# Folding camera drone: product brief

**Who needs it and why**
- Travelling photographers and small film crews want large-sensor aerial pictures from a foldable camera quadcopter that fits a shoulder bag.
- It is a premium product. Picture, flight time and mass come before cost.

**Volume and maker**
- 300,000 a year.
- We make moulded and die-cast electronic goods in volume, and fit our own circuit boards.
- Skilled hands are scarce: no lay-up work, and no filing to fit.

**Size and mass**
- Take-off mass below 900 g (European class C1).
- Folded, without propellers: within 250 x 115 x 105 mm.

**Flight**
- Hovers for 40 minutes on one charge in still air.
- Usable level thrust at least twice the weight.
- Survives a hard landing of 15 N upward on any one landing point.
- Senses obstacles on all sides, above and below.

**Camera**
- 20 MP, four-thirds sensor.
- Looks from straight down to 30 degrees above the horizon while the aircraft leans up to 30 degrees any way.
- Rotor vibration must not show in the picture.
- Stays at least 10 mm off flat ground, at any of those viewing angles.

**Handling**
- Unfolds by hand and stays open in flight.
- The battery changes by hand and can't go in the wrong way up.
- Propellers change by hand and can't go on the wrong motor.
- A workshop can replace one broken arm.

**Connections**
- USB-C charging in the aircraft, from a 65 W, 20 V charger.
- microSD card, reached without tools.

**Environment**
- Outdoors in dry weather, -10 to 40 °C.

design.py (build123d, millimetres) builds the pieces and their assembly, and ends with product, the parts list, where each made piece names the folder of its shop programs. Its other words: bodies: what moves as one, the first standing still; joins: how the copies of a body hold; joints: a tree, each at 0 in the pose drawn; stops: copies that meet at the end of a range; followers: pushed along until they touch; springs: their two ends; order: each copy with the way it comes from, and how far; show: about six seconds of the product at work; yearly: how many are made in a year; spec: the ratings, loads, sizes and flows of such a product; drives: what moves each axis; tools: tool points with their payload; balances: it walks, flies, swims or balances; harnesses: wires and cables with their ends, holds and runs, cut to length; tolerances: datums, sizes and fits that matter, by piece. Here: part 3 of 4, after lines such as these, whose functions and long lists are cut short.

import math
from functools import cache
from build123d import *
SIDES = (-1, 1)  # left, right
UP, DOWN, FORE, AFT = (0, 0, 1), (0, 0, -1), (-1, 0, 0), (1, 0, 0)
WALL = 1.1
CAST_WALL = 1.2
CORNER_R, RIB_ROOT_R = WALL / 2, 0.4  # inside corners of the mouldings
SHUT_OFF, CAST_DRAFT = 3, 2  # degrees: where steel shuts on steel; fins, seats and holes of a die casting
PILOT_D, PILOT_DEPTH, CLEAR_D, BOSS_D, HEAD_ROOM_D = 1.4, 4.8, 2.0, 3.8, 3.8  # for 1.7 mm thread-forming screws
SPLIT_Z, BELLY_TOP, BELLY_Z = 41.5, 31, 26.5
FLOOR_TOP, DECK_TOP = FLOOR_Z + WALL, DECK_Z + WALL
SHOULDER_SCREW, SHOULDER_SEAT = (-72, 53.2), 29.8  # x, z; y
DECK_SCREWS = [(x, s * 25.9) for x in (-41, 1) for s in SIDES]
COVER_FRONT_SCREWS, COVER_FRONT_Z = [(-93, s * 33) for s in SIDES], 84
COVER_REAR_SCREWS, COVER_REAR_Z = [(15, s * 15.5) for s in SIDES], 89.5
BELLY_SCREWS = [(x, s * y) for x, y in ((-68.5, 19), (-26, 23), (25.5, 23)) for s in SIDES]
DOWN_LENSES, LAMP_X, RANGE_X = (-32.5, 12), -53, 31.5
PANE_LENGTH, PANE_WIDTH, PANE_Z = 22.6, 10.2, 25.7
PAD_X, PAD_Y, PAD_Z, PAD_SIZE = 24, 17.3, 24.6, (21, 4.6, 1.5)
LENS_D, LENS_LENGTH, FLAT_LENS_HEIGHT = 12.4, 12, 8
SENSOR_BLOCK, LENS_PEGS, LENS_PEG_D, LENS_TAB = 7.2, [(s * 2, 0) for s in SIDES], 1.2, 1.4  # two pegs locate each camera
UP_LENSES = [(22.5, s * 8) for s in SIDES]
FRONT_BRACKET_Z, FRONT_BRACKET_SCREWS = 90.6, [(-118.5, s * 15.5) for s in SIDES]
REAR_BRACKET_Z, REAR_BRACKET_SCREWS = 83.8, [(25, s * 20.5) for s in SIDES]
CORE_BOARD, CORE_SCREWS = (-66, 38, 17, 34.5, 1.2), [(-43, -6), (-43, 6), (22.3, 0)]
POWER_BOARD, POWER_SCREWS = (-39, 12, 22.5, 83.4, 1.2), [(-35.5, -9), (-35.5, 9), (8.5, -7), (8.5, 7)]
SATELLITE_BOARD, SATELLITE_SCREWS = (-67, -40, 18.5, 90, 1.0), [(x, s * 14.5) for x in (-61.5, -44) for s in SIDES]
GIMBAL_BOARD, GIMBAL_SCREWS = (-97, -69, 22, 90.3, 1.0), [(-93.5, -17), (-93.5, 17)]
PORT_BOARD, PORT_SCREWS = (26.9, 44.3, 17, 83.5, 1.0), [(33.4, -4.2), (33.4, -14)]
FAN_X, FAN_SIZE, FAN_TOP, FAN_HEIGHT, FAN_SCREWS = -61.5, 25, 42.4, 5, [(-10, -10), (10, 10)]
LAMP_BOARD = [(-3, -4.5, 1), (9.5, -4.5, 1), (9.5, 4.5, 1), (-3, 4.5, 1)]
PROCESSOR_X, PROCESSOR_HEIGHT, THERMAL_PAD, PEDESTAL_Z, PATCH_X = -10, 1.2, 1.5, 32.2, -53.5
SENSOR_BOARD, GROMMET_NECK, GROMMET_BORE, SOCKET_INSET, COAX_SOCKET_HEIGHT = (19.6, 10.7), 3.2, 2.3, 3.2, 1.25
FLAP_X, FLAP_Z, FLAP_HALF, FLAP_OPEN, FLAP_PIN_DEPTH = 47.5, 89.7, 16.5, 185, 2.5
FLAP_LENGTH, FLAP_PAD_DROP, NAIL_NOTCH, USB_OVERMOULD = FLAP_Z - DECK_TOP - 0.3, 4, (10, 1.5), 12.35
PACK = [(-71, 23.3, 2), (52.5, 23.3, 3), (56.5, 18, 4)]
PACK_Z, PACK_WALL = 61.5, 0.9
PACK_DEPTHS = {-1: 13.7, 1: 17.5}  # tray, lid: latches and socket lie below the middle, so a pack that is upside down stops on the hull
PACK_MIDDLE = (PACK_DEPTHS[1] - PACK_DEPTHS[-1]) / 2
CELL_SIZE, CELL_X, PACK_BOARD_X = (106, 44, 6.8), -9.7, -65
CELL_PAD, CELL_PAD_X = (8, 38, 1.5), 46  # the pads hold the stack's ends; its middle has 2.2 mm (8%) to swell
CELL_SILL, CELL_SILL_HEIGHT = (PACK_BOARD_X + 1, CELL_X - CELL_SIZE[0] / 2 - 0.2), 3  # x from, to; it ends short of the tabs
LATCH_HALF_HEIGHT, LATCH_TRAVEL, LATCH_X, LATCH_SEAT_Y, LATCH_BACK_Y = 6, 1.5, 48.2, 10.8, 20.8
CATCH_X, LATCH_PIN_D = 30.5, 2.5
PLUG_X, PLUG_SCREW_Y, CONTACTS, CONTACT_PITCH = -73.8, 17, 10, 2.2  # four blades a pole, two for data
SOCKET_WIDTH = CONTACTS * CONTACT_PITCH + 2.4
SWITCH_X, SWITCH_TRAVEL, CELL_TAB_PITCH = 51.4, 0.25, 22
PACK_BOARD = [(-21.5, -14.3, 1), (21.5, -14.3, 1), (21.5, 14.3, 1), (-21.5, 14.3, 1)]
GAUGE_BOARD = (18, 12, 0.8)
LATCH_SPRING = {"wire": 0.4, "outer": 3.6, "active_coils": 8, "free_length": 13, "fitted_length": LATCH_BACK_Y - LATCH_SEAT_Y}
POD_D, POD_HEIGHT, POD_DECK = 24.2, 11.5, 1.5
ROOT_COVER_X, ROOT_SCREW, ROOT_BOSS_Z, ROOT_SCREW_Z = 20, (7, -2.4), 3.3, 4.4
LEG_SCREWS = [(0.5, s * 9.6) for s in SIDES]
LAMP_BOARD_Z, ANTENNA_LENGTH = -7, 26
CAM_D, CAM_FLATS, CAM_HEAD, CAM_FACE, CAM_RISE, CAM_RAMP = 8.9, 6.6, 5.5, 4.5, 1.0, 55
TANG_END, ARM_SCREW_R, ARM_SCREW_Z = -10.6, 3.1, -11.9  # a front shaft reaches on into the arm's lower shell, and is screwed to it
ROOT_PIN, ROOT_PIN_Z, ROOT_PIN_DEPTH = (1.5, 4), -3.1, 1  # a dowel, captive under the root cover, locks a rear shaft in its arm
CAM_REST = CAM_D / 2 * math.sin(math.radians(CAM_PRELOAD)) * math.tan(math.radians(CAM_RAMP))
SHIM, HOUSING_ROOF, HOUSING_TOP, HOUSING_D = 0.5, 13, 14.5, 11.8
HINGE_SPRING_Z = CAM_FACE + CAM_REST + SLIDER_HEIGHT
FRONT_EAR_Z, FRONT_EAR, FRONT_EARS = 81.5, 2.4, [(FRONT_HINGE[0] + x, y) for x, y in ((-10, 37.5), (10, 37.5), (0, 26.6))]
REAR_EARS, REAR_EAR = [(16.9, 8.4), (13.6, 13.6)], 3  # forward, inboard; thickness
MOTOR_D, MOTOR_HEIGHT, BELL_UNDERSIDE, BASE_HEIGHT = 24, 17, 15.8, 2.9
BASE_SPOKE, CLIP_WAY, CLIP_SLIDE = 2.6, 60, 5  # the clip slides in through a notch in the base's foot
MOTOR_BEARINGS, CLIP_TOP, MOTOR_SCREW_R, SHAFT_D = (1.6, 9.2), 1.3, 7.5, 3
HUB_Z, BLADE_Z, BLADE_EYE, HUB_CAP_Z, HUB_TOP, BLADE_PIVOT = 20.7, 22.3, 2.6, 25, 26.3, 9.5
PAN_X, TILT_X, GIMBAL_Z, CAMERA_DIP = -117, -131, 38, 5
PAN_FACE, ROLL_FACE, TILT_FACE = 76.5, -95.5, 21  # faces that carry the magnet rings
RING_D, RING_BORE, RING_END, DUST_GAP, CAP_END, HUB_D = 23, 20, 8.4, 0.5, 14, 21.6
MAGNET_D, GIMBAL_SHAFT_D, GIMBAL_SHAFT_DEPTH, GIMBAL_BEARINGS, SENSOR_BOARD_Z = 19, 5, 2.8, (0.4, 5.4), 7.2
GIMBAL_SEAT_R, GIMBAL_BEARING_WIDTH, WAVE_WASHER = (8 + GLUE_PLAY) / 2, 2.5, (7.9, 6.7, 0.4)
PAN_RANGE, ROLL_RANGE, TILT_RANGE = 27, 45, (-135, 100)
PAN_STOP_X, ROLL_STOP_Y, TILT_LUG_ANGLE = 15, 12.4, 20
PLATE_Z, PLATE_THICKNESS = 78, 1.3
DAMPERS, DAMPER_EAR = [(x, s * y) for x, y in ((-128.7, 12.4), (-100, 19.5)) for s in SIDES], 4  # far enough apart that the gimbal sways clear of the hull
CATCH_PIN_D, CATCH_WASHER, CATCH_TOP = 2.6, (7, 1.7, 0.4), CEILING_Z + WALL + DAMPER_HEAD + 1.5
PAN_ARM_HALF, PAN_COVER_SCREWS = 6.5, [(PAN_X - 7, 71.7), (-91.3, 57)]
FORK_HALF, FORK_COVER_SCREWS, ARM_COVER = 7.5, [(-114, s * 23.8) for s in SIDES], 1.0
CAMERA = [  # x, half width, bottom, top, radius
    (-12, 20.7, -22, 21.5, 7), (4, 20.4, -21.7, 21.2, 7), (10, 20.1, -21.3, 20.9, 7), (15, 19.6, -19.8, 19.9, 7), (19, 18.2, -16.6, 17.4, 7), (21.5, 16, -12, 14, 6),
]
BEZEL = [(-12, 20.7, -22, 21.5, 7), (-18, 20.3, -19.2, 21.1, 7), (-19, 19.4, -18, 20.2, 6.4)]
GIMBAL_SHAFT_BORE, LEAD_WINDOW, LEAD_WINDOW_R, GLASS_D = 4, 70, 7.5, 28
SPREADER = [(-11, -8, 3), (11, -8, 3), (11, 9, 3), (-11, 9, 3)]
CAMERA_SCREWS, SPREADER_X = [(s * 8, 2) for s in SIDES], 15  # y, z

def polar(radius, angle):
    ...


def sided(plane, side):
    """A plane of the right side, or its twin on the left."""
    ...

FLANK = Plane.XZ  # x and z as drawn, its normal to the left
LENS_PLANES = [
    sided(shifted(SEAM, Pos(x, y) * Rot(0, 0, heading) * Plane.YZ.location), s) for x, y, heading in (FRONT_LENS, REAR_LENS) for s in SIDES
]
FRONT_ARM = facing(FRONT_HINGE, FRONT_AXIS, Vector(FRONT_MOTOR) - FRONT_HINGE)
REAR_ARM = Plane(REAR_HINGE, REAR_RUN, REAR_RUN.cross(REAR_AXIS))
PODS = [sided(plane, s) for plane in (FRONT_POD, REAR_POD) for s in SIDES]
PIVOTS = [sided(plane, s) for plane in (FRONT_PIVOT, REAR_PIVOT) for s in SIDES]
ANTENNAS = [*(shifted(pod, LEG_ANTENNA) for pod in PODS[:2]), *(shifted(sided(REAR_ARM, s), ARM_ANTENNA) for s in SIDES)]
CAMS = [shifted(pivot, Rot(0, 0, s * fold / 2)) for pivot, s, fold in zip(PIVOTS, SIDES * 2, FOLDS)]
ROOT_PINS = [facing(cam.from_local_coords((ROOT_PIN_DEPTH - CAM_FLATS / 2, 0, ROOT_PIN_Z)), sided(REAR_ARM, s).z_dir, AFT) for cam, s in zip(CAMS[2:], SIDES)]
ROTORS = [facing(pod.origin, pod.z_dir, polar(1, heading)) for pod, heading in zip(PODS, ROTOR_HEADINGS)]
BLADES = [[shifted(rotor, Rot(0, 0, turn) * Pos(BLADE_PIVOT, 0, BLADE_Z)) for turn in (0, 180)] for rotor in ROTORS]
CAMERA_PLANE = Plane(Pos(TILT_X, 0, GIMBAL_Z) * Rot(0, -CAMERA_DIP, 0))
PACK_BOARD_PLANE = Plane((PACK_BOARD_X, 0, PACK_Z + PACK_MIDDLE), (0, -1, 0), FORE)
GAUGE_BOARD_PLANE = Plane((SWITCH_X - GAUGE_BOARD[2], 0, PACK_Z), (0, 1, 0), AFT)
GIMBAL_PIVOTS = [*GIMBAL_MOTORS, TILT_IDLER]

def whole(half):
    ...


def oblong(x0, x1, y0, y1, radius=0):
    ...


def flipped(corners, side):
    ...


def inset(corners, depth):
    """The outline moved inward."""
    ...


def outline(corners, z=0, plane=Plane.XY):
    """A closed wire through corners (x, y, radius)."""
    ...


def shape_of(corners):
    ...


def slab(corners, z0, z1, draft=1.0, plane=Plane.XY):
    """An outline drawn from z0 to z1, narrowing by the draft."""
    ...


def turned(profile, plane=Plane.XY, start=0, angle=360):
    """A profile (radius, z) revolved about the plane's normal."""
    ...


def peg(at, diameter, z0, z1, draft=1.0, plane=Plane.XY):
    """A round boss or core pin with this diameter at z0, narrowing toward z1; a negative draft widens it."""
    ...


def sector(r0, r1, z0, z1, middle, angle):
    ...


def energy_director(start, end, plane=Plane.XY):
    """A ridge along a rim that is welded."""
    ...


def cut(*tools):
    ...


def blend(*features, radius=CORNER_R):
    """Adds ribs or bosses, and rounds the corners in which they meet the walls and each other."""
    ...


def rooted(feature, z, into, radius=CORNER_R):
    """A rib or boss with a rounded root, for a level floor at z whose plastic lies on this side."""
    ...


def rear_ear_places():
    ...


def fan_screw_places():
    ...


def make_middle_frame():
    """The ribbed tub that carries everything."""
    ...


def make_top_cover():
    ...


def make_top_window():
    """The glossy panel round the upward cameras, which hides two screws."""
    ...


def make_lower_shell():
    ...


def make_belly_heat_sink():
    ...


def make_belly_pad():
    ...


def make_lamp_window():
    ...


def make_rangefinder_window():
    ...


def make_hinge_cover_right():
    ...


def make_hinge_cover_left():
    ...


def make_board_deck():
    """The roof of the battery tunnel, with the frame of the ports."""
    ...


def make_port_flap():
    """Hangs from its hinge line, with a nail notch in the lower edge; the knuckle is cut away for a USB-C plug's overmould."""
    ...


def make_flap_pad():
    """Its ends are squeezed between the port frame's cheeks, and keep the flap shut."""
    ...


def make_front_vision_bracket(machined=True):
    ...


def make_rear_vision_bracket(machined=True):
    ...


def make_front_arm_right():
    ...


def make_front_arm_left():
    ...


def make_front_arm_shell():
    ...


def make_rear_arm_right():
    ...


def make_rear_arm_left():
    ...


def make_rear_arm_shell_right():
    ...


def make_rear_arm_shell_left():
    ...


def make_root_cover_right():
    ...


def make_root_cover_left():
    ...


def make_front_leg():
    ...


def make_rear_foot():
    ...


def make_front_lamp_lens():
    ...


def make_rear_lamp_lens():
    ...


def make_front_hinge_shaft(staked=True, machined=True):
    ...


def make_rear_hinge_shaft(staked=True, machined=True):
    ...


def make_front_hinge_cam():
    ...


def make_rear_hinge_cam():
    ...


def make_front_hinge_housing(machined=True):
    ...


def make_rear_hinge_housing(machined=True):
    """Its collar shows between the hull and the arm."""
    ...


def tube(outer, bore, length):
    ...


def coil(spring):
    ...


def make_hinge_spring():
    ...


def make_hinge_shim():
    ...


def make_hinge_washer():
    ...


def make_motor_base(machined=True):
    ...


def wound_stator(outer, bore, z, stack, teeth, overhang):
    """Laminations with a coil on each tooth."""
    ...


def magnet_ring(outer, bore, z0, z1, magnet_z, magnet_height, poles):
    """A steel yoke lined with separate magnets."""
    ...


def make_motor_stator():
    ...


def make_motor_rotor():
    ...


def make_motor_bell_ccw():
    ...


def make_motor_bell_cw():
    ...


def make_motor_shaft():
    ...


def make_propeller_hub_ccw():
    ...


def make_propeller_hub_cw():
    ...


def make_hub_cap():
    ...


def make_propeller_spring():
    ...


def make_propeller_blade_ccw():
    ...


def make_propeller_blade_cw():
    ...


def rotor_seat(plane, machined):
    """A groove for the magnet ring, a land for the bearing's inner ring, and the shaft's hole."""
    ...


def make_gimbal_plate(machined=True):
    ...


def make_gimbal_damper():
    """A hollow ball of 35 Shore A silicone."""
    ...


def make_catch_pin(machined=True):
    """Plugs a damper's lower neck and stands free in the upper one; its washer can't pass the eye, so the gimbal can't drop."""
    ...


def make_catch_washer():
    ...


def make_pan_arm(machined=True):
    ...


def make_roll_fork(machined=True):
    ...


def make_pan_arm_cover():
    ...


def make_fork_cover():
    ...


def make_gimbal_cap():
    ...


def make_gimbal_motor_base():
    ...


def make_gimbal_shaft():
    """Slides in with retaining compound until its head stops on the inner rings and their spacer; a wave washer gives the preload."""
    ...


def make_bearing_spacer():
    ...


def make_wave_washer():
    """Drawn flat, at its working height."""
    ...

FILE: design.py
def make_tilt_stop_ring():
    """On the idle side, it balances the tilt motor; its lug runs in a groove of the camera, and two pins key it to the base's window."""
    with BuildPart() as ring:
        add(peg((0, 0), MAGNET_D + 0.4, 4.5, 0.6, 1.5))
        add(sector(MAGNET_D / 2 - 1.3, MAGNET_D / 2 - 0.2, -0.7, 0.6, 0, TILT_LUG_ANGLE))
        add([peg(polar(LEAD_WINDOW_R, s * LEAD_WINDOW / 2), 3, 4.4, RING_END, 1) for s in SIDES])
        cut(peg((0, 0), 10.04, 0.6, 4.5, -0.6))
    return ring.part


def make_gimbal_stator():
    return wound_stator(16, 10, 1.3, 3.2, 12, 0.55)


def make_gimbal_rotor():
    return magnet_ring(MAGNET_D, 16.4, -1, 4.7, 1.1, 3.6, 14)


def camera_body(rows, wall=0.0):
    """From the rim at the first row to the closed end at the last."""
    way = math.copysign(wall, rows[-1][0] - rows[0][0])
    shifts = [-way, *(-way * 0.4 for _ in rows[2:]), -way]
    wires = [outline(inset(oblong(-half, half, z0, z1, r), wall), x + shift, Plane.YZ) for (x, half, z0, z1, r), shift in zip(rows, shifts)]
    return Solid.make_loft(wires, ruled=True)


def camera_cheeks():
    return [sided(Plane((0, TILT_FACE, 0), (1, 0, 0), (0, 1, 0)), s) for s in SIDES]


def make_camera_housing(machined=True):
    back = CAMERA[-1][0]
    with BuildPart() as housing:
        add(camera_body(CAMERA))
        cut(camera_body(CAMERA, CAST_WALL))
        skin = camera_body(CAMERA, CAST_WALL / 2)
        for s in SIDES:  # thicker walls under the rotor seats
            add(slab(oblong(s * (TILT_FACE - 2.2), s * 23, -10.5, 10.5), -10.8, back, -0.6, Plane.YZ) & skin)
            add(slab(oblong(s * (TILT_FACE - GIMBAL_SHAFT_DEPTH), s * 23, -4, 4), -4.2, back, -0.6, Plane.YZ) & skin)
        add([peg((0, 0), HUB_D, 0, -1.2, -10, cheek) for cheek in camera_cheeks()])
        add([peg(at, 5.8, SPREADER_X + 1, back - 0.5, -2, Plane.YZ) for at in CAMERA_SCREWS])
        for at in CAMERA_SCREWS:
            cut(peg(at, 3.6, SPREADER_X + 2.5, back + 1, -2, Plane.YZ), peg(at, 1.9, SPREADER_X, back, 0, Plane.YZ))
        for cheek in camera_cheeks():
            rotor_seat(cheek, machined)
        down, up = TILT_RANGE  # the idle side's groove ends where the tilt does
        add(sector(MAGNET_D / 2 - 2, MAGNET_D / 2 + 0.2, -1.1, 0, 180 + (down + up) / 2, 360 + down - up - TILT_LUG_ANGLE).moved(camera_cheeks()[0].location))
    return housing.part


def make_camera_bezel():
    """The camera's face with its lens hood."""
    rim, front = BEZEL[0][0], BEZEL[-1][0]
    with BuildPart() as bezel:
        add(camera_body(BEZEL))
        cut(camera_body(BEZEL, CAST_WALL))
        for s in SIDES:  # tongues that locate it in the housing
            for z in (-13, 13):
                add(slab(oblong(s * 18, s * 19.35, z - 1.2, z + 1.2), rim + 1.2, front + 0.6, -1, Plane.YZ))
                add(slab(oblong(s * 18.5, s * 19.8, z - 1.1, z + 1.1), rim - 0.1, front + 1, -1, Plane.YZ))
        add(turned([(0, front + 0.5), (16.4, front + 0.5), (15.6, front - 2), (0, front - 2)], Plane.YZ))
        cut(peg((0, 0), GLASS_D + 0.2, front, front - 3, -4, Plane.YZ), peg((0, 0), GLASS_D - 3, front - 1, front + 2, 0, Plane.YZ))
    return bezel.part


def make_camera_window():
    with BuildPart() as glass:
        with BuildSketch(Plane.YZ.offset(BEZEL[-1][0])):
            Circle(GLASS_D / 2)
        extrude(amount=-0.8)
    return glass.part


def make_camera_module():
    """Lens with iris, four-thirds sensor of 17.3 x 13 mm and inertial sensor."""
    with BuildPart() as module:
        add(turned([(0, -16.5), (5, -16), (6, -15.2), (10.5, -17.4), (14, -17.4), (14, -7), (10.5, -7), (10.5, 8), (0, 8)], Plane.YZ))
        with BuildSketch(Plane.YZ.offset(8)):
            RectangleRounded(30, 25, 3)
        extrude(amount=SPREADER_X - 8)
        cut(*(peg(at, 1.6, SPREADER_X, SPREADER_X - 3.5, 0, Plane.YZ) for at in CAMERA_SCREWS))
    return module.part


def make_heat_spreader():
    with BuildPart() as spreader:
        with BuildSketch():
            add(shape_of(SPREADER))
            with Locations(CAMERA_SCREWS):
                Circle(1, mode=Mode.SUBTRACT)
        extrude(amount=1)
    return spreader.part


# Battery, built round its parting plane


def pack_body(side, wall=0.0):
    corners, end = inset(whole(PACK), wall), PACK_DEPTHS[side] - wall
    levels = [(0, -wall), (0.15, end - 1.2 + wall * 0.6), (1.3 - wall * 0.6, end)]
    return Solid.make_loft([outline(inset(corners, depth), side * z) for depth, z in levels], ruled=True)


def pack_openings(side):
    """Socket, latch stems and button, all open to the parting."""
    stems = [slab(flipped(oblong(LATCH_X - 1.75, LATCH_X + 1.75, 21.5, 25), s), side * (LATCH_HALF_HEIGHT + 0.15), -side, -SHUT_OFF) for s in SIDES]
    guides = peg((LATCH_X, 0), LATCH_PIN_D + 0.2, -LATCH_SEAT_Y - 1, LATCH_SEAT_Y + 1, 0, FLANK)
    socket = slab(oblong(PACK[0][0] - 2, PACK[0][0] + 2, -SOCKET_WIDTH / 2 - 0.15, SOCKET_WIDTH / 2 + 0.15), side * 3.2, -side, -SHUT_OFF)
    button = peg((0, 0), 8.3, 54.5, 59, 0, Plane.YZ) & slab(oblong(50, 58, -6, 6), side * 5, -side * 5, -SHUT_OFF)
    return [*stems, guides, socket, button]


def pack_shell(side):
    with BuildPart() as shell:
        add(pack_body(side))
        cut(pack_body(side, PACK_WALL))
        root = side * (PACK_DEPTHS[side] - 0.5)
        # bulkhead behind the cells, seats of the springs and the switch, slot of the board
        gauge_x = GAUGE_BOARD_PLANE.origin.X - 0.06
        blend(
            slab(oblong(43.7, 44.6, -19, 19), 0, root, -0.6),
            *(slab(flipped(oblong(44, 51.5, LATCH_SEAT_Y - 0.9, LATCH_SEAT_Y), s), 0, root, -0.6) for s in SIDES),
            slab(oblong(gauge_x - 0.9, gauge_x, -3, 3), 0, root, -0.6),
            slab(oblong(gauge_x - 0.5, SWITCH_X + 0.5, -0.5, 0.5), side * (GAUGE_BOARD[1] / 2 + 0.1) + 0.1, root, -0.6),
            radius=PACK_WALL / 2,
        )
        blend(*(slab(flipped(oblong(x, x + 0.9, 15, 20), s), root - side * 2.5, root, -0.6) for x in (PACK_BOARD_X - 2, PACK_BOARD_X + 0.1) for s in SIDES), radius=RIB_ROOT_R)
        floor = side * (PACK_DEPTHS[side] - PACK_WALL)  # a sill ahead of the cells keeps a knock off their tabs and the board
        sill = slab(oblong(*CELL_SILL, -PACK[0][1], PACK[0][1]), floor - side * CELL_SILL_HEIGHT, root, -0.6)
        add(rooted(sill, floor, side, RIB_ROOT_R) & pack_body(side, PACK_WALL / 2))
        if side < 0:
            for x, way in ((PACK[0][0] + PACK_WALL, 1), (PACK[-1][0] - PACK_WALL, -1)):  # ribs that find the upper shell
                for y in (-14.5, 14.5):
                    add(slab(oblong(x - way * 0.3, x + way * 1.3, y - 0.5, y + 0.5), -0.2, root + 0.3, -0.6))
                    add(slab(oblong(x + way * 0.15, x + way * 1.3, y - 0.5, y + 0.5), -0.2, 1.5))
            (front, flank, _), _, (back, corner, _) = inset(whole(PACK), PACK_WALL / 2)[:3]
            seams = [((front + 2, flank), (LATCH_X - 3, flank)), ((front, SOCKET_WIDTH / 2 + 1), (front, flank - 2)), ((back, 5), (back, corner - 2))]
            add([energy_director(*((x, s * y) for x, y in seam)) for seam in seams for s in SIDES])
        cut(*pack_openings(side))
    return shell.part


def make_battery_tray():
    return pack_shell(-1)


def make_battery_lid():
    return pack_shell(1)


def make_battery_latch():
    """Button, hook with a lead-in, a stem whose flange stops inside the case, and a guide pin through the spring."""
    x0, x1, inner = LATCH_X - 1.7, LATCH_X + 1.7, PACK[0][1] + LATCH_TRAVEL
    corners = [
        (CATCH_X - 4.6, inner, 0), (CATCH_X - 4.6, 25.6, 0), (CATCH_X - 1.2, 27.3, 0), (CATCH_X - 0.2, 27.3, 0), (CATCH_X - 0.55, 26, 0),
        (CATCH_X + 3.6, 26, 0), (CATCH_X + 3.6, 28.9, 0.5), (43, 28.9, 10), (51.5, 26, 0.5), (51.5, inner, 0), (x1, inner, 0),
        (x1, 22.2, 0), (x1 + 1.2, 22.2, 0), (x1 + 1.2, LATCH_BACK_Y, 0), (x0 - 1.2, LATCH_BACK_Y, 0), (x0 - 1.2, 22.2, 0), (x0, 22.2, 0), (x0, inner, 0),
    ]
    with BuildPart() as latch:
        add([slab(corners, 0, s * LATCH_HALF_HEIGHT, 0.6) for s in SIDES])
        add(peg((LATCH_X, 0), LATCH_PIN_D, -LATCH_BACK_Y - 0.5, 1.2 - LATCH_SEAT_Y, 0, FLANK))
    return latch.part


def make_latch_spring():
    return coil(LATCH_SPRING)


def make_power_button():
    with BuildPart() as button:
        with BuildSketch(Plane.XZ):
            Polygon((0, 0), (5, 0), (5, 1), (4, 1), (3.95, 2.4), (3.6, 2.7), (0, 2.7), align=None)
        revolve(axis=Axis.Z)
    return button.part


def block(length, width, height, radius=0.3):
    with BuildPart() as body:
        with BuildSketch():
            RectangleRounded(length, width, radius)
        extrude(amount=height)
    return body.part


def make_power_switch():
    with BuildPart() as switch:
        add(block(4.5, 4.5, 2))
        cut(peg((0, 0), 2.3, 1.5 - SWITCH_TRAVEL, 2, 0))
    return switch.part


def make_power_switch_plunger():
    with BuildPart() as plunger:
        with BuildSketch(Plane.XY.offset(1.5)):
            Circle(1.1)
        extrude(amount=1.3)
    return plunger.part


def make_pouch_cell():
    length, width, thickness = CELL_SIZE
    with BuildPart() as cell:
        Box(length, width, thickness)
        fillet(cell.edges().filter_by(Axis.X), 2.5)
        with BuildSketch(Plane.YZ.offset(-length / 2)):  # tabs
            with GridLocations(CELL_TAB_PITCH, 0, 2, 1):
                Rectangle(6, 0.4)
        extrude(amount=PACK_BOARD_X - CELL_X + length / 2)
    return cell.part


def make_cell_pad():
    """Drawn free; the case squeezes it by a quarter."""
    return block(*CELL_PAD, 3)


def make_battery_socket():
    with BuildPart() as socket:
        add(block(SOCKET_WIDTH, 6, 5))
        with BuildSketch(Plane.XY.offset(5)):
            with GridLocations(CONTACT_PITCH, 0, CONTACTS, 1):
                Rectangle(0.6, 4.2)
        extrude(amount=-4.4, mode=Mode.SUBTRACT)
    return socket.part

def make_battery_plug():
    with BuildPart() as plug:
        Box(5.4, SOCKET_WIDTH + 3, 8)
        with BuildSketch(Plane.XY.offset(-4)):
            SlotCenterToCenter(2 * PLUG_SCREW_Y, 5, rotation=90)
            with GridLocations(0, 2 * PLUG_SCREW_Y, 1, 2):
                Circle(CLEAR_D / 2, mode=Mode.SUBTRACT)
        extrude(amount=WALL)
        with BuildSketch(Plane.YZ):
            with GridLocations(CONTACT_PITCH, 0, CONTACTS, 1):
                Rectangle(0.6, 3.6)
        extrude(amount=6.8)
    return plug.part


# Boards and bought units


def board_outline(board):
    x0, x1, half, _, _ = board
    return oblong(x0, x1, -half, half, 2)


def bare_board(corners, thickness, holes=(), diameter=CLEAR_D):
    with BuildPart() as board:
        with BuildSketch():
            add(shape_of(corners))
            for at in holes:
                with Locations(at):
                    Circle(diameter / 2, mode=Mode.SUBTRACT)
        extrude(amount=thickness)
    return board.part


def make_core_board():
    return bare_board(board_outline(CORE_BOARD), CORE_BOARD[4], CORE_SCREWS)


def make_power_board():
    return bare_board(board_outline(POWER_BOARD), POWER_BOARD[4], POWER_SCREWS)


def make_satellite_board():
    return bare_board(board_outline(SATELLITE_BOARD), SATELLITE_BOARD[4], SATELLITE_SCREWS, GROMMET_NECK)


def make_gimbal_board():
    return bare_board(board_outline(GIMBAL_BOARD), GIMBAL_BOARD[4], GIMBAL_SCREWS)


def make_port_board():
    return bare_board(board_outline(PORT_BOARD), PORT_BOARD[4], PORT_SCREWS)


def make_lamp_board():
    return bare_board(LAMP_BOARD, 0.8, [(0, 0)])


def make_battery_board():
    return bare_board(PACK_BOARD, 1.0)


def make_gauge_board():
    length, width, thickness = GAUGE_BOARD
    return bare_board(oblong(-length / 2, length / 2, -width / 2, width / 2, 1), thickness)


def make_hall_sensor_board():
    return tube(*SENSOR_BOARD, 0.8)


def make_board_grommet():
    with BuildPart() as grommet:
        with BuildSketch(Plane.XZ):
            Polygon((GROMMET_BORE / 2, -1), (2.3, -1), (2.3, 0), (GROMMET_NECK / 2, 0), (GROMMET_NECK / 2, 1), (2.3, 1), (2.3, 2), (GROMMET_BORE / 2, 2), align=None)
        revolve(axis=Axis.Z)
    return grommet.part


def make_grommet_sleeve():
    return tube(GROMMET_BORE, 1.8, 3)


def vision_camera(length, pegs=LENS_PEGS):
    """A fisheye lens on a square sensor block; the lens's rim is at z = 0."""
    with BuildPart() as camera:
        with BuildSketch(Plane.XZ):
            with BuildLine():
                Polyline((0, 1.2), (0, -length), (3.5, -length), (3.5, -3), (LENS_D / 2, -2.6), (LENS_D / 2, -0.2), (5.2, -0.2), (4.2, -0.7))
                RadiusArc((4.2, -0.7), (0, 1.2), -5.6)
            make_face()
        revolve(axis=Axis.Z)
        with BuildSketch(Plane.XY.offset(-length)):
            RectangleRounded(SENSOR_BLOCK, SENSOR_BLOCK, 1)
        extrude(amount=3.5)
        for at in pegs:
            add(peg(at, LENS_PEG_D - 0.04, -length, -length - 1, 3))
    return camera.part


def make_corner_vision_camera():
    return vision_camera(LENS_LENGTH)


def make_upward_vision_camera():
    return vision_camera(FLAT_LENS_HEIGHT)


def make_downward_vision_camera():
    return vision_camera(FLAT_LENS_HEIGHT, [])


def twin_optic():
    """Two cups side by side, which stand on the core board behind a pane."""
    with BuildPart() as unit:
        with BuildSketch():
            SlotOverall(20, 8, rotation=90)
        extrude(amount=6.5)
        cut(*(peg((0, s * 6), 7, 6.5, 4.5, 45) for s in SIDES))
    return unit.part


def make_landing_lamp():
    return twin_optic()


def make_rangefinder():
    return twin_optic()


def make_processor():
    return block(12, 12, PROCESSOR_HEIGHT)


def make_thermal_pad():
    """Putty, drawn as laid on; it flows out under the processor, and then no longer pushes on the board."""
    return block(12, 12, THERMAL_PAD, 1)


def make_patch_antenna():
    with BuildPart() as patch:
        add(block(20, 20, 4, 2))
        with Locations((1.5, 0, 4)):
            Cylinder(1, 0.8)
    return patch.part


def make_antenna():
    return block(0.6, 3, ANTENNA_LENGTH, 0.1)


def make_fan():
    """A blower that draws from above and blows toward the tail; its top is at z = 0."""
    with BuildPart() as fan:
        with BuildSketch():
            Circle(FAN_SIZE / 2 - 1)
            add(shape_of(oblong(0, FAN_SIZE / 2, 1 - FAN_SIZE / 2, 5)))
        extrude(amount=-FAN_HEIGHT)
        with BuildSketch():
            SlotCenterToCenter(math.dist(*FAN_SCREWS), 4.6, rotation=45)
            with Locations(FAN_SCREWS):
                Circle(CLEAR_D / 2, mode=Mode.SUBTRACT)
        extrude(amount=-WALL)
        cut(peg((0, 0), 17, 0, 0.6 - FAN_HEIGHT, 0), slab(oblong(0, FAN_SIZE, -10.5, 4), -WALL, 0.6 - FAN_HEIGHT, 0))
        with BuildSketch(Plane.XY.offset(-0.6)):
            Circle(4.5)
            with PolarLocations(6, 13):
                Rectangle(4, 0.5, rotation=25)
        extrude(amount=1 - FAN_HEIGHT)
    return fan.part


def screw(diameter, length, head_d, head_height, point=0.2):
    with BuildPart() as fastener:
        with BuildSketch(Plane.XZ):
            r, tip = diameter / 2, max(diameter / 2 - point, 0.15)
            Polygon((0, -length), (tip, -length), (r, point - length), (r, 0), (head_d / 2, 0), (head_d / 2, head_height * 0.6), (head_d * 0.36, head_height), (0, head_height), align=None)
        revolve(axis=Axis.Z)
        with BuildSketch(Plane.XY.offset(head_height)):
            RegularPolygon(0.75, 6, major_radius=False)
        extrude(amount=-0.8, mode=Mode.SUBTRACT)
    return fastener.part


def make_shell_screw():
    return screw(1.7, 5, 3.2, 1.4, 1.4)


def make_long_shell_screw():
    return screw(1.7, 7, 3.2, 1.4, 1.4)


def make_motor_screw():
    return screw(2, 4, 3.8, 2)


def make_gimbal_screw():
    return screw(1.6, 3, 3.2, 1.3)


def make_arm_screw():
    return screw(1.6, 4, 3.2, 1.3)


def make_camera_screw():
    return screw(1.6, 5, 3.2, 1.3)


def make_blade_rivet():
    grip = HUB_TOP - HUB_Z
    with BuildPart() as rivet:
        with BuildSketch(Plane.XZ):
            with BuildLine():
                Polyline((1.75, 0), (1, 0), (1, -grip), (1.75, -grip))
                RadiusArc((1.75, -grip), (0, -grip - 1.2), 1.9)
                Line((0, -grip - 1.2), (0, 1.2))
                RadiusArc((0, 1.2), (1.75, 0), 1.9)
            make_face()
        revolve(axis=Axis.Z)
    return rivet.part


def make_shaft_clip():
    with BuildPart() as clip:
        with BuildSketch():
            Circle(3)
            Circle(1.15, mode=Mode.SUBTRACT)
            with Locations((2, 0)):
                Rectangle(4, 1.9, mode=Mode.SUBTRACT)
        extrude(amount=0.6)
    return clip.part


def make_shaft_shim():
    """Picked to take up the end play; it keeps the clip off the outer ring."""
    return tube(4.2, SHAFT_D + 0.05, MOTOR_BEARINGS[0] - CLIP_TOP)


def dowel(diameter, length):
    with BuildPart() as pin:
        Cylinder(diameter / 2, length, align=(Align.CENTER, Align.CENTER, Align.MIN))
        chamfer(pin.edges().filter_by(GeomType.CIRCLE), diameter / 10)
    return pin.part


def make_flap_pin():
    return dowel(1, 5)


def make_root_pin():
    return dowel(*ROOT_PIN)


def make_motor_bearing_inner():
    return tube(4.3, SHAFT_D, 3)


def make_motor_bearing_outer():
    return tube(7, 4.4, 3)


def make_gimbal_bearing_inner():
    return tube(6.1, GIMBAL_SHAFT_D, 2.5)


def make_gimbal_bearing_outer():
    return tube(8, 6.2, 2.5)


def pointing(x, y, z, way):
    """The place of a screw or button whose head faces this way."""
    return Plane((x, y, z), z_dir=way).location


OVER = Rot(180, 0, 0)

if __name__ == "__main__":
    shell_screw, long_shell_screw, motor_screw = make_shell_screw(), make_long_shell_screw(), make_motor_screw()
    gimbal_screw, camera_screw, blade_rivet, flap_pin = make_gimbal_screw(), make_camera_screw(), make_blade_rivet(), make_flap_pin()
    belly_pad, rangefinder_window, board_grommet = make_belly_pad(), make_rangefinder_window(), make_board_grommet()
    corner_camera, upward_camera, downward_camera = make_corner_vision_camera(), make_upward_vision_camera(), make_downward_vision_camera()
    front_arm_shell, front_leg, rear_foot, antenna = make_front_arm_shell(), make_front_leg(), make_rear_foot(), make_antenna()
    front_lamp_lens, rear_lamp_lens, lamp_board = make_front_lamp_lens(), make_rear_lamp_lens(), make_lamp_board()
    front_housing, rear_housing = make_front_hinge_housing(), make_rear_hinge_housing()
    front_cam, rear_cam, front_shaft, rear_shaft = make_front_hinge_cam(), make_rear_hinge_cam(), make_front_hinge_shaft(), make_rear_hinge_shaft()
    arm_screw, root_pin, bell_ccw, bell_cw = make_arm_screw(), make_root_pin(), make_motor_bell_ccw(), make_motor_bell_cw()
    hinge_spring, hinge_shim, hinge_washer = make_hinge_spring(), make_hinge_shim(), make_hinge_washer()
    motor_base, motor_stator, motor_rotor = make_motor_base(), make_motor_stator(), make_motor_rotor()
    motor_shaft, shaft_clip, motor_inner, motor_outer = make_motor_shaft(), make_shaft_clip(), make_motor_bearing_inner(), make_motor_bearing_outer()
    hub_ccw, hub_cw, hub_cap, propeller_spring = make_propeller_hub_ccw(), make_propeller_hub_cw(), make_hub_cap(), make_propeller_spring()
    blade_ccw, blade_cw = make_propeller_blade_ccw(), make_propeller_blade_cw()
    gimbal_base, gimbal_shaft, gimbal_stator, gimbal_rotor = make_gimbal_motor_base(), make_gimbal_shaft(), make_gimbal_stator(), make_gimbal_rotor()
    gimbal_inner, gimbal_outer, gimbal_cap = make_gimbal_bearing_inner(), make_gimbal_bearing_outer(), make_gimbal_cap()
    gimbal_damper, hall_board, catch_pin, catch_washer = make_gimbal_damper(), make_hall_sensor_board(), make_catch_pin(), make_catch_washer()
    bearing_spacer, wave_washer = make_bearing_spacer(), make_wave_washer()
    pouch_cell, battery_latch, latch_spring = make_pouch_cell(), make_battery_latch(), make_latch_spring()
    shaft_shim, grommet_sleeve, cell_pad = make_shaft_shim(), make_grommet_sleeve(), make_cell_pad()
    pack, camera, core_z = Pos(0, 0, PACK_Z), CAMERA_PLANE.location, CORE_BOARD[3]
    rear_left, rear_right = (sided(REAR_ARM, s).location for s in SIDES)
    motors, rotors, pivots, axles = ([plane.location for plane in planes] for planes in (PODS, ROTORS, PIVOTS, GIMBAL_PIVOTS))
    races = [*(place * Pos(0, 0, z) for place in axles[:3] for z in GIMBAL_BEARINGS), axles[3] * Pos(0, 0, GIMBAL_BEARINGS[1])]  # the idle side's one bearing floats
    assembly = Compound(children=[
        Pos() * make_middle_frame(),  # Middle frame-1
        Pos() * make_top_cover(),  # Top cover-1
        Pos() * make_top_window(),  # Top window-1
        Pos() * make_lower_shell(),  # Lower shell-1
        Pos() * make_belly_heat_sink(),  # Belly heat sink-1
        *[Pos(PAD_X, s * PAD_Y, PAD_Z) * OVER * belly_pad for s in SIDES],  # Belly pad
        Pos(LAMP_X, 0, PANE_Z) * make_lamp_window(),  # Lamp window-1
        *[Pos(RANGE_X, 0, PANE_Z) * Rot(0, 0, turn) * rangefinder_window for turn in (0, 180)],  # Rangefinder window
        Pos() * make_hinge_cover_left(),  # Hinge cover left-1
        Pos() * make_hinge_cover_right(),  # Hinge cover right-1
        Pos() * make_board_deck(),  # Board deck-1
        Pos(FLAP_X, 0, FLAP_Z) * make_port_flap(),  # Port flap-1
        Plane((FLAP_X, 0, FLAP_Z - FLAP_PAD_DROP), (0, 1, 0), FORE).location * make_flap_pad(),  # Flap pad-1
        *[pointing(FLAP_X, s * (FLAP_HALF - FLAP_PIN_DEPTH), FLAP_Z, (0, s, 0)) * flap_pin for s in SIDES],  # Flap pin
        Pos() * make_front_vision_bracket(),  # Front vision bracket-1
        Pos() * make_rear_vision_bracket(),  # Rear vision bracket-1
        *[plane.location * corner_camera for plane in LENS_PLANES],  # Corner vision camera
        *[Pos(*at, REAR_BRACKET_Z + CAST_WALL + FLAT_LENS_HEIGHT) * upward_camera for at in UP_LENSES],  # Upward vision camera
        *[Pos(x, 0, core_z - FLAT_LENS_HEIGHT) * OVER * downward_camera for x in DOWN_LENSES],  # Downward vision camera
        Pos(0, 0, core_z + CORE_BOARD[4]) * OVER * make_core_board(),  # Core board-1
        Pos(PROCESSOR_X, 0, core_z) * OVER * make_processor(),  # Processor-1
        Pos(PROCESSOR_X, 0, PEDESTAL_Z) * make_thermal_pad(),  # Thermal pad-1
        Pos(LAMP_X, 0, core_z) * OVER * make_landing_lamp(),  # Landing lamp-1
        Pos(RANGE_X, 0, core_z) * OVER * make_rangefinder(),  # Rangefinder-1
        Pos(FAN_X, 0, FAN_TOP) * make_fan(),  # Fan-1
        Pos(0, 0, POWER_BOARD[3]) * make_power_board(),  # Power board-1
        Pos(0, 0, GIMBAL_BOARD[3]) * make_gimbal_board(),  # Gimbal board-1
        Pos(0, 0, PORT_BOARD[3]) * make_port_board(),  # Port board-1
        Pos(0, 0, sum(SATELLITE_BOARD[3:])) * OVER * make_satellite_board(),  # Satellite board-1
        Pos(PATCH_X, 0, sum(SATELLITE_BOARD[3:])) * make_patch_antenna(),  # Patch antenna-1
        *[Pos(*at, SATELLITE_BOARD[3]) * board_grommet for at in SATELLITE_SCREWS],  # Board grommet
        *[Pos(*at, SATELLITE_BOARD[3] - 1) * grommet_sleeve for at in SATELLITE_SCREWS],  # Grommet sleeve
        Pos(PLUG_X, 0, PACK_Z) * make_battery_plug(),  # Battery plug-1
        motors[0] * make_front_arm_left(),  # Front arm left-1
        motors[1] * make_front_arm_right(),  # Front arm right-1
        *[place * front_arm_shell for place in motors[:2]],  # Front arm shell
        *[place * front_leg for place in motors[:2]],  # Front leg
        *[place * front_lamp_lens for place in motors[:2]],  # Front lamp lens
        *[plane.location * antenna for plane in ANTENNAS],  # Antenna
        motors[2] * make_rear_arm_left(),  # Rear arm left-1
        motors[3] * make_rear_arm_right(),  # Rear arm right-1
        rear_left * make_rear_arm_shell_left(),  # Rear arm shell left-1
        rear_right * make_rear_arm_shell_right(),  # Rear arm shell right-1
        rear_left * make_root_cover_left(),  # Root cover left-1
        rear_right * make_root_cover_right(),  # Root cover right-1
        *[place * rear_foot for place in motors[2:]],  # Rear foot
        *[place * rear_lamp_lens for place in motors[2:]],  # Rear lamp lens
        *[place * Pos(0, 0, LAMP_BOARD_Z) * OVER * lamp_board for place in motors],  # Lamp board
        *[place * front_housing for place in pivots[:2]],  # Front hinge housing
        *[place * rear_housing for place in pivots[2:]],  # Rear hinge housing
        *[place * Pos(0, 0, CAM_FACE + CAM_REST) * front_cam for place in pivots[:2]],  # Front hinge cam
        *[place * Pos(0, 0, CAM_FACE + CAM_REST) * rear_cam for place in pivots[2:]],  # Rear hinge cam
        *[plane.location * front_shaft for plane in CAMS[:2]],  # Front hinge shaft
        *[plane.location * rear_shaft for plane in CAMS[2:]],  # Rear hinge shaft
        *[sided(FRONT_ARM, s).location * Pos(-ARM_SCREW_R, 0, ARM_SCREW_Z) * OVER * arm_screw for s in SIDES],  # Arm screw with nylon patch
        *[plane.location * root_pin for plane in ROOT_PINS],  # Root pin
        *[place * Pos(0, 0, HINGE_SPRING_Z) * hinge_spring for place in pivots],  # Hinge spring
        *[place * hinge_shim for place in pivots],  # Hinge shim
        *[place * Pos(0, 0, HOUSING_TOP) * hinge_washer for place in pivots],  # Hinge washer
        *[place * motor_base for place in motors],  # Motor base
        *[place * motor_stator for place in motors],  # Motor stator
        *[place * Pos(0, 0, z) * motor_outer for place in motors for z in MOTOR_BEARINGS],  # Motor bearing outer
        *[place * Pos(0, 0, z) * motor_inner for place in motors for z in MOTOR_BEARINGS],  # Motor bearing inner
        *[place * motor_rotor for place in rotors],  # Motor rotor
        *[place * bell_ccw for place in rotors[1:3]],  # Motor bell ccw
        *[place * Rot(0, 0, 180) * bell_cw for place in rotors[::3]],  # Motor bell cw
        *[place * motor_shaft for place in rotors],  # Motor shaft
        *[place * Pos(0, 0, CLIP_TOP - 0.62) * Rot(0, 0, CLIP_WAY + 180) * shaft_clip for place in motors],  # Shaft clip
        *[place * Pos(0, 0, CLIP_TOP) * shaft_shim for place in rotors],  # Shaft shim
        *[place * Pos(0, 0, MOTOR_HEIGHT) * propeller_spring for place in rotors],  # Propeller spring
        *[place * hub_ccw for place in rotors[1:3]],  # Propeller hub ccw
        *[place * hub_cw for place in rotors[::3]],  # Propeller hub cw
        *[place * hub_cap for place in rotors],  # Hub cap
        *[plane.location * blade_ccw for pair in BLADES[1:3] for plane in pair],  # Propeller blade ccw
        *[plane.location * blade_cw for pair in BLADES[::3] for plane in pair],  # Propeller blade cw
        *[plane.offset(HUB_TOP - BLADE_Z).location * blade_rivet for pair in BLADES for plane in pair],  # Blade rivet
        Pos() * make_gimbal_plate(),  # Gimbal plate-1
        *[Pos(*at, PLATE_Z) * gimbal_damper for at in DAMPERS],  # Gimbal damper
        *[Pos(*at, PLATE_Z) * catch_pin for at in DAMPERS],  # Catch pin
        *[Pos(*at, CATCH_TOP) * catch_washer for at in DAMPERS],  # Catch washer
        *[Pos(*at, CATCH_TOP + CATCH_WASHER[2]) * gimbal_screw for at in DAMPERS],  # Catch screw with nylon patch
        Pos() * make_pan_arm(),  # Pan arm-1
        Pos() * make_pan_arm_cover(),  # Pan arm cover-1
        Pos() * make_roll_fork(),  # Roll fork-1
        Pos() * make_fork_cover(),  # Fork cover-1
        *[place * gimbal_base for place in axles],  # Gimbal motor base
        *[place * gimbal_shaft for place in axles],  # Gimbal shaft
        *[place * gimbal_outer for place in races],  # Gimbal bearing outer
        *[place * gimbal_inner for place in races],  # Gimbal bearing inner
        *[place * Pos(0, 0, GIMBAL_BEARINGS[0] + GIMBAL_BEARING_WIDTH) * bearing_spacer for place in axles],  # Bearing spacer
        axles[3] * Pos(0, 0, GIMBAL_BEARINGS[0]) * bearing_spacer,  # Bearing spacer-5
        *[place * Pos(0, 0, GIMBAL_BEARINGS[1] - WAVE_WASHER[2]) * wave_washer for place in axles[:3]],  # Wave washer
        *[place * gimbal_stator for place in axles[:3]],  # Gimbal stator
        *[place * gimbal_rotor for place in axles[:3]],  # Gimbal rotor
        *[place * Pos(0, 0, SENSOR_BOARD_Z) * OVER * hall_board for place in axles[:3]],  # Hall sensor board
        axles[3] * make_tilt_stop_ring(),  # Tilt stop ring-1
        *[place * gimbal_cap for place in axles[1:]],  # Gimbal cap
        camera * make_camera_housing(),  # Camera housing-1
        camera * make_camera_bezel(),  # Camera bezel-1
        camera * make_camera_window(),  # Camera window-1
        camera * make_camera_module(),  # Camera module-1
        camera * Plane.YZ.offset(SPREADER_X).location * make_heat_spreader(),  # Heat spreader-1
        pack * make_battery_tray(),  # Battery tray-1
        pack * make_battery_lid(),  # Battery lid-1
        *[pack * Pos(CELL_X, 0, PACK_MIDDLE + (k - 1.5) * CELL_SIZE[2]) * pouch_cell for k in range(4)],  # Pouch cell
        *[pack * Pos(CELL_X, 0, PACK_MIDDLE) * turn * Pos(s * CELL_PAD_X, 0, 2 * CELL_SIZE[2]) * cell_pad for turn in (OVER, Rot()) for s in SIDES],  # Cell pad
        PACK_BOARD_PLANE.location * make_battery_board(),  # Battery board-1
        PACK_BOARD_PLANE.location * Pos(0, -PACK_MIDDLE, 1) * make_battery_socket(),  # Battery socket-1
        GAUGE_BOARD_PLANE.location * make_gauge_board(),  # Gauge board-1
        pointing(SWITCH_X, 0, PACK_Z, AFT) * make_power_switch(),  # Power switch-1
        pointing(SWITCH_X, 0, PACK_Z, AFT) * make_power_switch_plunger(),  # Power switch plunger-1
        pointing(SWITCH_X + 2.8, 0, PACK_Z, AFT) * make_power_button(),  # Power button-1
        *[pack * turn * battery_latch for turn in (OVER, Rot())],  # Battery latch
        *[pointing(LATCH_X, s * LATCH_SEAT_Y, PACK_Z, (0, s, 0)) * latch_spring for s in SIDES],  # Latch spring
        *[pointing(*at, BELLY_TOP - CAST_WALL, DOWN) * long_shell_screw for at in BELLY_SCREWS],  # Belly screw
        *[pointing(*at, SATELLITE_BOARD[3] + 2, UP) * long_shell_screw for at in SATELLITE_SCREWS],  # Grommet screw
        *[place * Pos(ROOT_SCREW[0], s * ROOT_SCREW[1], ROOT_SCREW_Z) * long_shell_screw for place, s in zip((rear_left, rear_right), SIDES)],  # Root screw
        *[pointing(*at, COVER_FRONT_Z - WALL, DOWN) * shell_screw for at in COVER_FRONT_SCREWS],  # Cover screw
        *[pointing(*at, COVER_REAR_Z + WALL, UP) * shell_screw for at in COVER_REAR_SCREWS],  # Cover screw
        *[pointing(SHOULDER_SCREW[0], s * SHOULDER_SEAT, SHOULDER_SCREW[1], (0, s, 0)) * shell_screw for s in SIDES],  # Cover screw
        *[pointing(x, s * y, FRONT_EAR_Z + FRONT_EAR, UP) * long_shell_screw for s in SIDES for x, y in FRONT_EARS],  # Hinge screw
        *[pointing(*at, SPLIT_Z - REAR_EAR / 2, DOWN) * long_shell_screw for at in rear_ear_places()],  # Hinge screw
        *[pointing(*at, DECK_TOP, UP) * shell_screw for at in DECK_SCREWS],  # Deck screw
        *[pointing(PLUG_X, s * PLUG_SCREW_Y, PACK_Z - 4 + WALL, UP) * shell_screw for s in SIDES],  # Plug screw
        *[pointing(*at, FAN_TOP - WALL, DOWN) * shell_screw for at in fan_screw_places()],  # Fan screw
        *[pointing(*at, FRONT_BRACKET_Z + CAST_WALL, UP) * shell_screw for at in FRONT_BRACKET_SCREWS],  # Bracket screw
        *[pointing(*at, REAR_BRACKET_Z + CAST_WALL, UP) * shell_screw for at in REAR_BRACKET_SCREWS],  # Bracket screw
        *[pointing(*at, core_z, DOWN) * shell_screw for at in CORE_SCREWS],  # Board screw
        *[pointing(*at, sum(POWER_BOARD[3:]), UP) * shell_screw for at in POWER_SCREWS],  # Board screw
        *[pointing(*at, sum(PORT_BOARD[3:]), UP) * shell_screw for at in PORT_SCREWS],  # Board screw
        *[pointing(*at, sum(GIMBAL_BOARD[3:]), UP) * shell_screw for at in GIMBAL_SCREWS],  # Board screw
        *[place * Pos(0, 0, LAMP_BOARD_Z - 0.8) * OVER * shell_screw for place in motors],  # Lamp screw
        *[place * Pos(*at, -POD_HEIGHT - WALL) * OVER * shell_screw for place in motors for at in LEG_SCREWS],  # Leg screw
        *[place * Pos(*polar(MOTOR_SCREW_R, turn), -POD_DECK) * OVER * motor_screw for place in motors for turn in (0, 120, 240)],  # Motor screw with thread lock
        *[pointing(x, -PAN_ARM_HALF, z, (0, -1, 0)) * gimbal_screw for x, z in PAN_COVER_SCREWS],  # Gimbal screw with nylon patch
        *[pointing(*at, GIMBAL_Z + FORK_HALF, UP) * gimbal_screw for at in FORK_COVER_SCREWS],  # Gimbal screw with nylon patch
        *[camera * pointing(SPREADER_X + 2.5, *at, AFT) * camera_screw for at in CAMERA_SCREWS],  # Camera screw with thread lock
    ])


def copies(name, first, last=None):
    return [f"{name}-{n}" for n in range(first, (last or first) + 1)]


def share(name, k, each=1):
    """The copies that belong to the k-th corner or axis."""
    return copies(name, k * each + 1, (k + 1) * each)


def put(names, way=None, travel=30, **more):
    step = {"put": [names] if isinstance(names, str) else names, **more}
    return step if way is None else {**step, "from": list(way), "travel": travel}


def group(name, *steps):
    return {"group": name, "steps": list(steps)}


def made(material, finish, *names, **more):
    return {name: {"folder": name.lower().replace(" ", "_"), "material": material, "finish": finish, **more} for name in names}


def bought(kind, *names, **more):
    return {name: {"bought": kind, **more} for name in names}


def hinge(name, on, moves, at, axis, **more):
    return {"name": name, "type": "hinge", "on": on, "moves": moves, "at": list(at), "axis": list(axis), **more}


def slide(*words, **more):
    return {**hinge(*words, **more), "type": "slide"}


def spot(plane, x, y, z):
    return [round(v, 2) for v in plane.from_local_coords((x, y, z))]


GREY, BLACK, BLACK_METAL = "#45474a plastic", "#1b1b1d plastic", "#1b1b1d paint"
ROTOR_MOTOR = "frameless brushless outrunner motor 2008, 12 slots, 14 poles, 800 rpm/V, 15.4 V, 110 W peak, sensorless"
GIMBAL_MOTOR = "frameless brushless gimbal motor 1603, 12 slots, 14 poles, 5 V, 1.5 W, read by a Hall encoder"
VISION_CAMERA = "fisheye vision camera module"
PIECES = {
    **made("PA6-GF30", GREY, "Middle frame"),
    **made("PC-ABS", GREY, "Top cover", "Lower shell", "Hinge cover left", "Hinge cover right", "Board deck", "Port flap"),
    **made("PC-ABS", BLACK, "Pan arm cover", "Fork cover", "Gimbal cap"),
    **made("PC-ABS V0", GREY, "Battery tray", "Battery lid", "Battery latch"),
    **made("PC V0", GREY, "Power button"),  # smoked: the gauge's four lamps shine through it
    **made("PC", "#08080a plastic", "Top window", "Rangefinder window"),
    **made("PC", "clear", "Lamp window"),
    **made("PC", "#e02a1e plastic", "Front lamp lens"),
    **made("PC", "#2c302c plastic", "Rear lamp lens"),
    **made("PA6-GF30", GREY, "Front arm left", "Front arm right", "Front arm shell", "Front leg", "Rear arm left", "Rear arm right"),
    **made("PA6-GF30", GREY, "Rear arm shell left", "Rear arm shell right", "Root cover left", "Root cover right", "Rear foot"),
    **made("PA6-GF30", "#2e3033 plastic", "Propeller hub ccw", "Propeller hub cw", "Hub cap", "Propeller blade ccw", "Propeller blade cw"),
    **made("magnesium AZ91D", "#77746f paint", "Belly heat sink"),
    **made("aluminium A380", "#45474a paint", "Front hinge housing", "Rear hinge housing"),
    **made("aluminium A380", "aluminium", "Front vision bracket", "Rear vision bracket", "Gimbal motor base", "Catch pin"),
    **made("magnesium AZ91D", BLACK_METAL, "Gimbal plate", "Pan arm", "Roll fork", "Camera housing", "Camera bezel"),
    **made("aluminium A380", BLACK_METAL, "Motor base"),
    **made("aluminium 6061-T6", "#1b1b1d anodised aluminium", "Motor bell ccw", "Motor bell cw"),
    **made("case-hardening steel 16MnCr5", "nickel steel", "Front hinge shaft", "Rear hinge shaft", set=True),
    **made("stainless steel 304", "stainless steel", "Catch washer"),
    **made("stainless steel 420", "stainless steel", "Front hinge cam", "Rear hinge cam", "Motor shaft"),
    **made("stainless steel 303", "stainless steel", "Gimbal shaft"),
    **made("stainless spring steel 301", "stainless steel", "Hinge spring", "Propeller spring", "Latch spring"),
    **made("zinc", "zinc", "Tilt stop ring"),
    **made("phosphor bronze", "bronze", "Hinge shim"),
    **made("copper", "copper", "Heat spreader"),
    **made("silicone", "black rubber", "Gimbal damper"),
    **made("rubber EPDM", "black rubber", "Belly pad", "Flap pad"),
    **made("foam", "black rubber", "Cell pad"),
    **made("FR4", "black plastic", "Core board", "Power board", "Gimbal board", "Port board", "Satellite board"),
    **made("FR4", "green plastic", "Lamp board", "Hall sensor board", "Battery board", "Gauge board"),
    **bought(ROTOR_MOTOR, "Motor stator", finish="copper", material="electrical steel M270-35A", grams=13.5),
    **bought(ROTOR_MOTOR, "Motor rotor", finish="blackened steel", material="steel DC01", grams=7.5),
    **bought(GIMBAL_MOTOR, "Gimbal stator", finish="copper", material="electrical steel M270-35A", grams=3),
    **bought(GIMBAL_MOTOR, "Gimbal rotor", finish="blackened steel", material="steel DC01", grams=2.4),
    **bought("BEARING 683", "Motor bearing inner", "Motor bearing outer"),
    **bought("ball bearing MR85ZZ 5 x 8 x 2.5", "Gimbal bearing inner", "Gimbal bearing outer", material="stainless steel 420", finish="steel", grams=0.2),
    **bought("precision spacer ring 5 x 6 x 2.5, stainless", "Bearing spacer", material="stainless steel 303", finish="stainless steel", grams=0.16),
    **bought("wave washer for 8 mm bearings, 6.7 x 7.9, 0.8 free, 5 N at 0.4", "Wave washer", material="stainless spring steel 301", finish="stainless steel", grams=0.01),
    **bought("DIN6799 2.3", "Shaft clip"),
    **bought("shim ring 5 x 8 x 0.5, steel", "Hinge washer", material="steel DC01", finish="zinc steel", grams=0.12),
    **bought("shim ring 3 x 4.2 x 0.3, brass", "Shaft shim", material="brass C260", finish="brass", grams=0.02),
    **bought("spacer sleeve 1.8 x 2.3 x 3, brass", "Grommet sleeve", material="brass C260", finish="brass", grams=0.04),
    **bought("RIVET 2x5.6", "Blade rivet"),
    **bought("ISO2338 1x5", "Flap pin"),
    **bought("ISO2338 1.5x4", "Root pin"),
    **bought("TAPPING 1.7x7", "Belly screw", "Grommet screw", "Root screw", "Hinge screw", finish="blackened steel"),
    **bought("TAPPING 1.7x5", "Cover screw", "Deck screw", "Plug screw", "Fan screw", finish="blackened steel"),
    **bought("TAPPING 1.7x5", "Bracket screw", "Board screw", "Lamp screw", "Leg screw", finish="blackened steel"),
    **bought("ISO4762 M2x4", "Motor screw with thread lock"),
    **bought("ISO7045 M1.6x3", "Gimbal screw with nylon patch", "Catch screw with nylon patch", finish="blackened steel"),
    **bought("ISO7045 M1.6x4", "Arm screw with nylon patch", finish="blackened steel"),
    **bought("ISO7045 M1.6x5", "Camera screw with thread lock", finish="blackened steel"),
    **bought(f"{VISION_CAMERA}, 200 degrees, 0.2 W, power over coax", "Corner vision camera", finish="#0c0d12 plastic", grams=2),
    **bought(f"{VISION_CAMERA}, 100 degrees, 0.2 W, power over coax", "Upward vision camera", finish="#0c0d12 plastic", grams=1.5),
    **bought(f"{VISION_CAMERA}, 160 degrees, 3.3 V, 0.2 W, board mount", "Downward vision camera", finish="#0c0d12 plastic", grams=1.5),
    **bought(
        "camera module, 20 MP four-thirds sensor, 84 degree f/2.8 lens, inertial sensor, serial output on coax, 5 V, 1.5 W", "Camera module", finish="#0c0d12 plastic", grams=30,
        threads=[{"male": False, "d": 1.6, "pitch": 0.35, "from": [SPREADER_X, *at], "to": [SPREADER_X - 3.5, *at]} for at in CAMERA_SCREWS],
    ),
    **bought("coated cover glass 28 x 0.8", "Camera window", finish="clear", material="glass", grams=1.2),
    **bought("image and flight processor, BGA 12 x 12, 6 W", "Processor", finish="black plastic", grams=0.6),
    **bought("thermal putty pad 12 x 12 x 1.5, 6 W/mK", "Thermal pad", finish="grey rubber", material="silicone", grams=0.6),
    **bought("twin white LED lamp module, 5 V, 1 W", "Landing lamp", finish="#e8e4c0 plastic", grams=1.2),
    **bought("infrared time-of-flight rangefinder module, 3.3 V, 0.1 W", "Rangefinder", finish="black plastic", grams=1.4),
    **bought("blower fan 25 x 25 x 5, 5 V, 0.5 W", "Fan", finish="black plastic", grams=4),
    **bought("ceramic GNSS patch antenna 20 x 20 x 4", "Patch antenna", finish="#d9c3a0 plastic", grams=7),
    **bought("printed dipole antenna, 2.4 and 5.8 GHz", "Antenna", finish="green plastic", grams=0.3),
    **bought("silicone damping grommet 2.3 x 4.6 x 3", "Board grommet", finish="black rubber", material="silicone", grams=0.05),
    **bought("blade battery connector, plug, 10 contacts, 40 A", "Battery plug", finish="black plastic", grams=3),
    **bought("blade battery connector, socket, 10 contacts, 40 A", "Battery socket", finish="black plastic", grams=2),
    **bought("tact switch 4.5 x 4.5 x 2.8, 12 V, 50 mA", "Power switch", "Power switch plunger", finish="black plastic", grams=0.05),
    **bought("lithium pouch cell 6844106, 3.85 V, 5 Ah", "Pouch cell", finish="aluminium", grams=74),
}

CORNERS = ("front left", "front right", "rear left", "rear right")
ARMS = [f"{corner.split()[0].capitalize()} arm {corner.split()[1]}-1" for corner in CORNERS]
ARM_SHELLS = [*copies("Front arm shell", 1, 2), "Rear arm shell left-1", "Rear arm shell right-1"]
bodies, joins, joints, stops, followers, springs, drives, arm_groups = {"hull": []}, [], [], [], [], [], [], []

def stowed(k):
    """Blades folded together: outward on a front arm, along the beam on a rear one."""
    turn = PODS[k].x_dir.get_signed_angle(ROTORS[k].x_dir, -PODS[k].z_dir) + (90 if k < 2 else -90)
    return {f"{CORNERS[k]} rotor": round(turn), f"{CORNERS[k]} blade 1": -85, f"{CORNERS[k]} blade 2": 85}
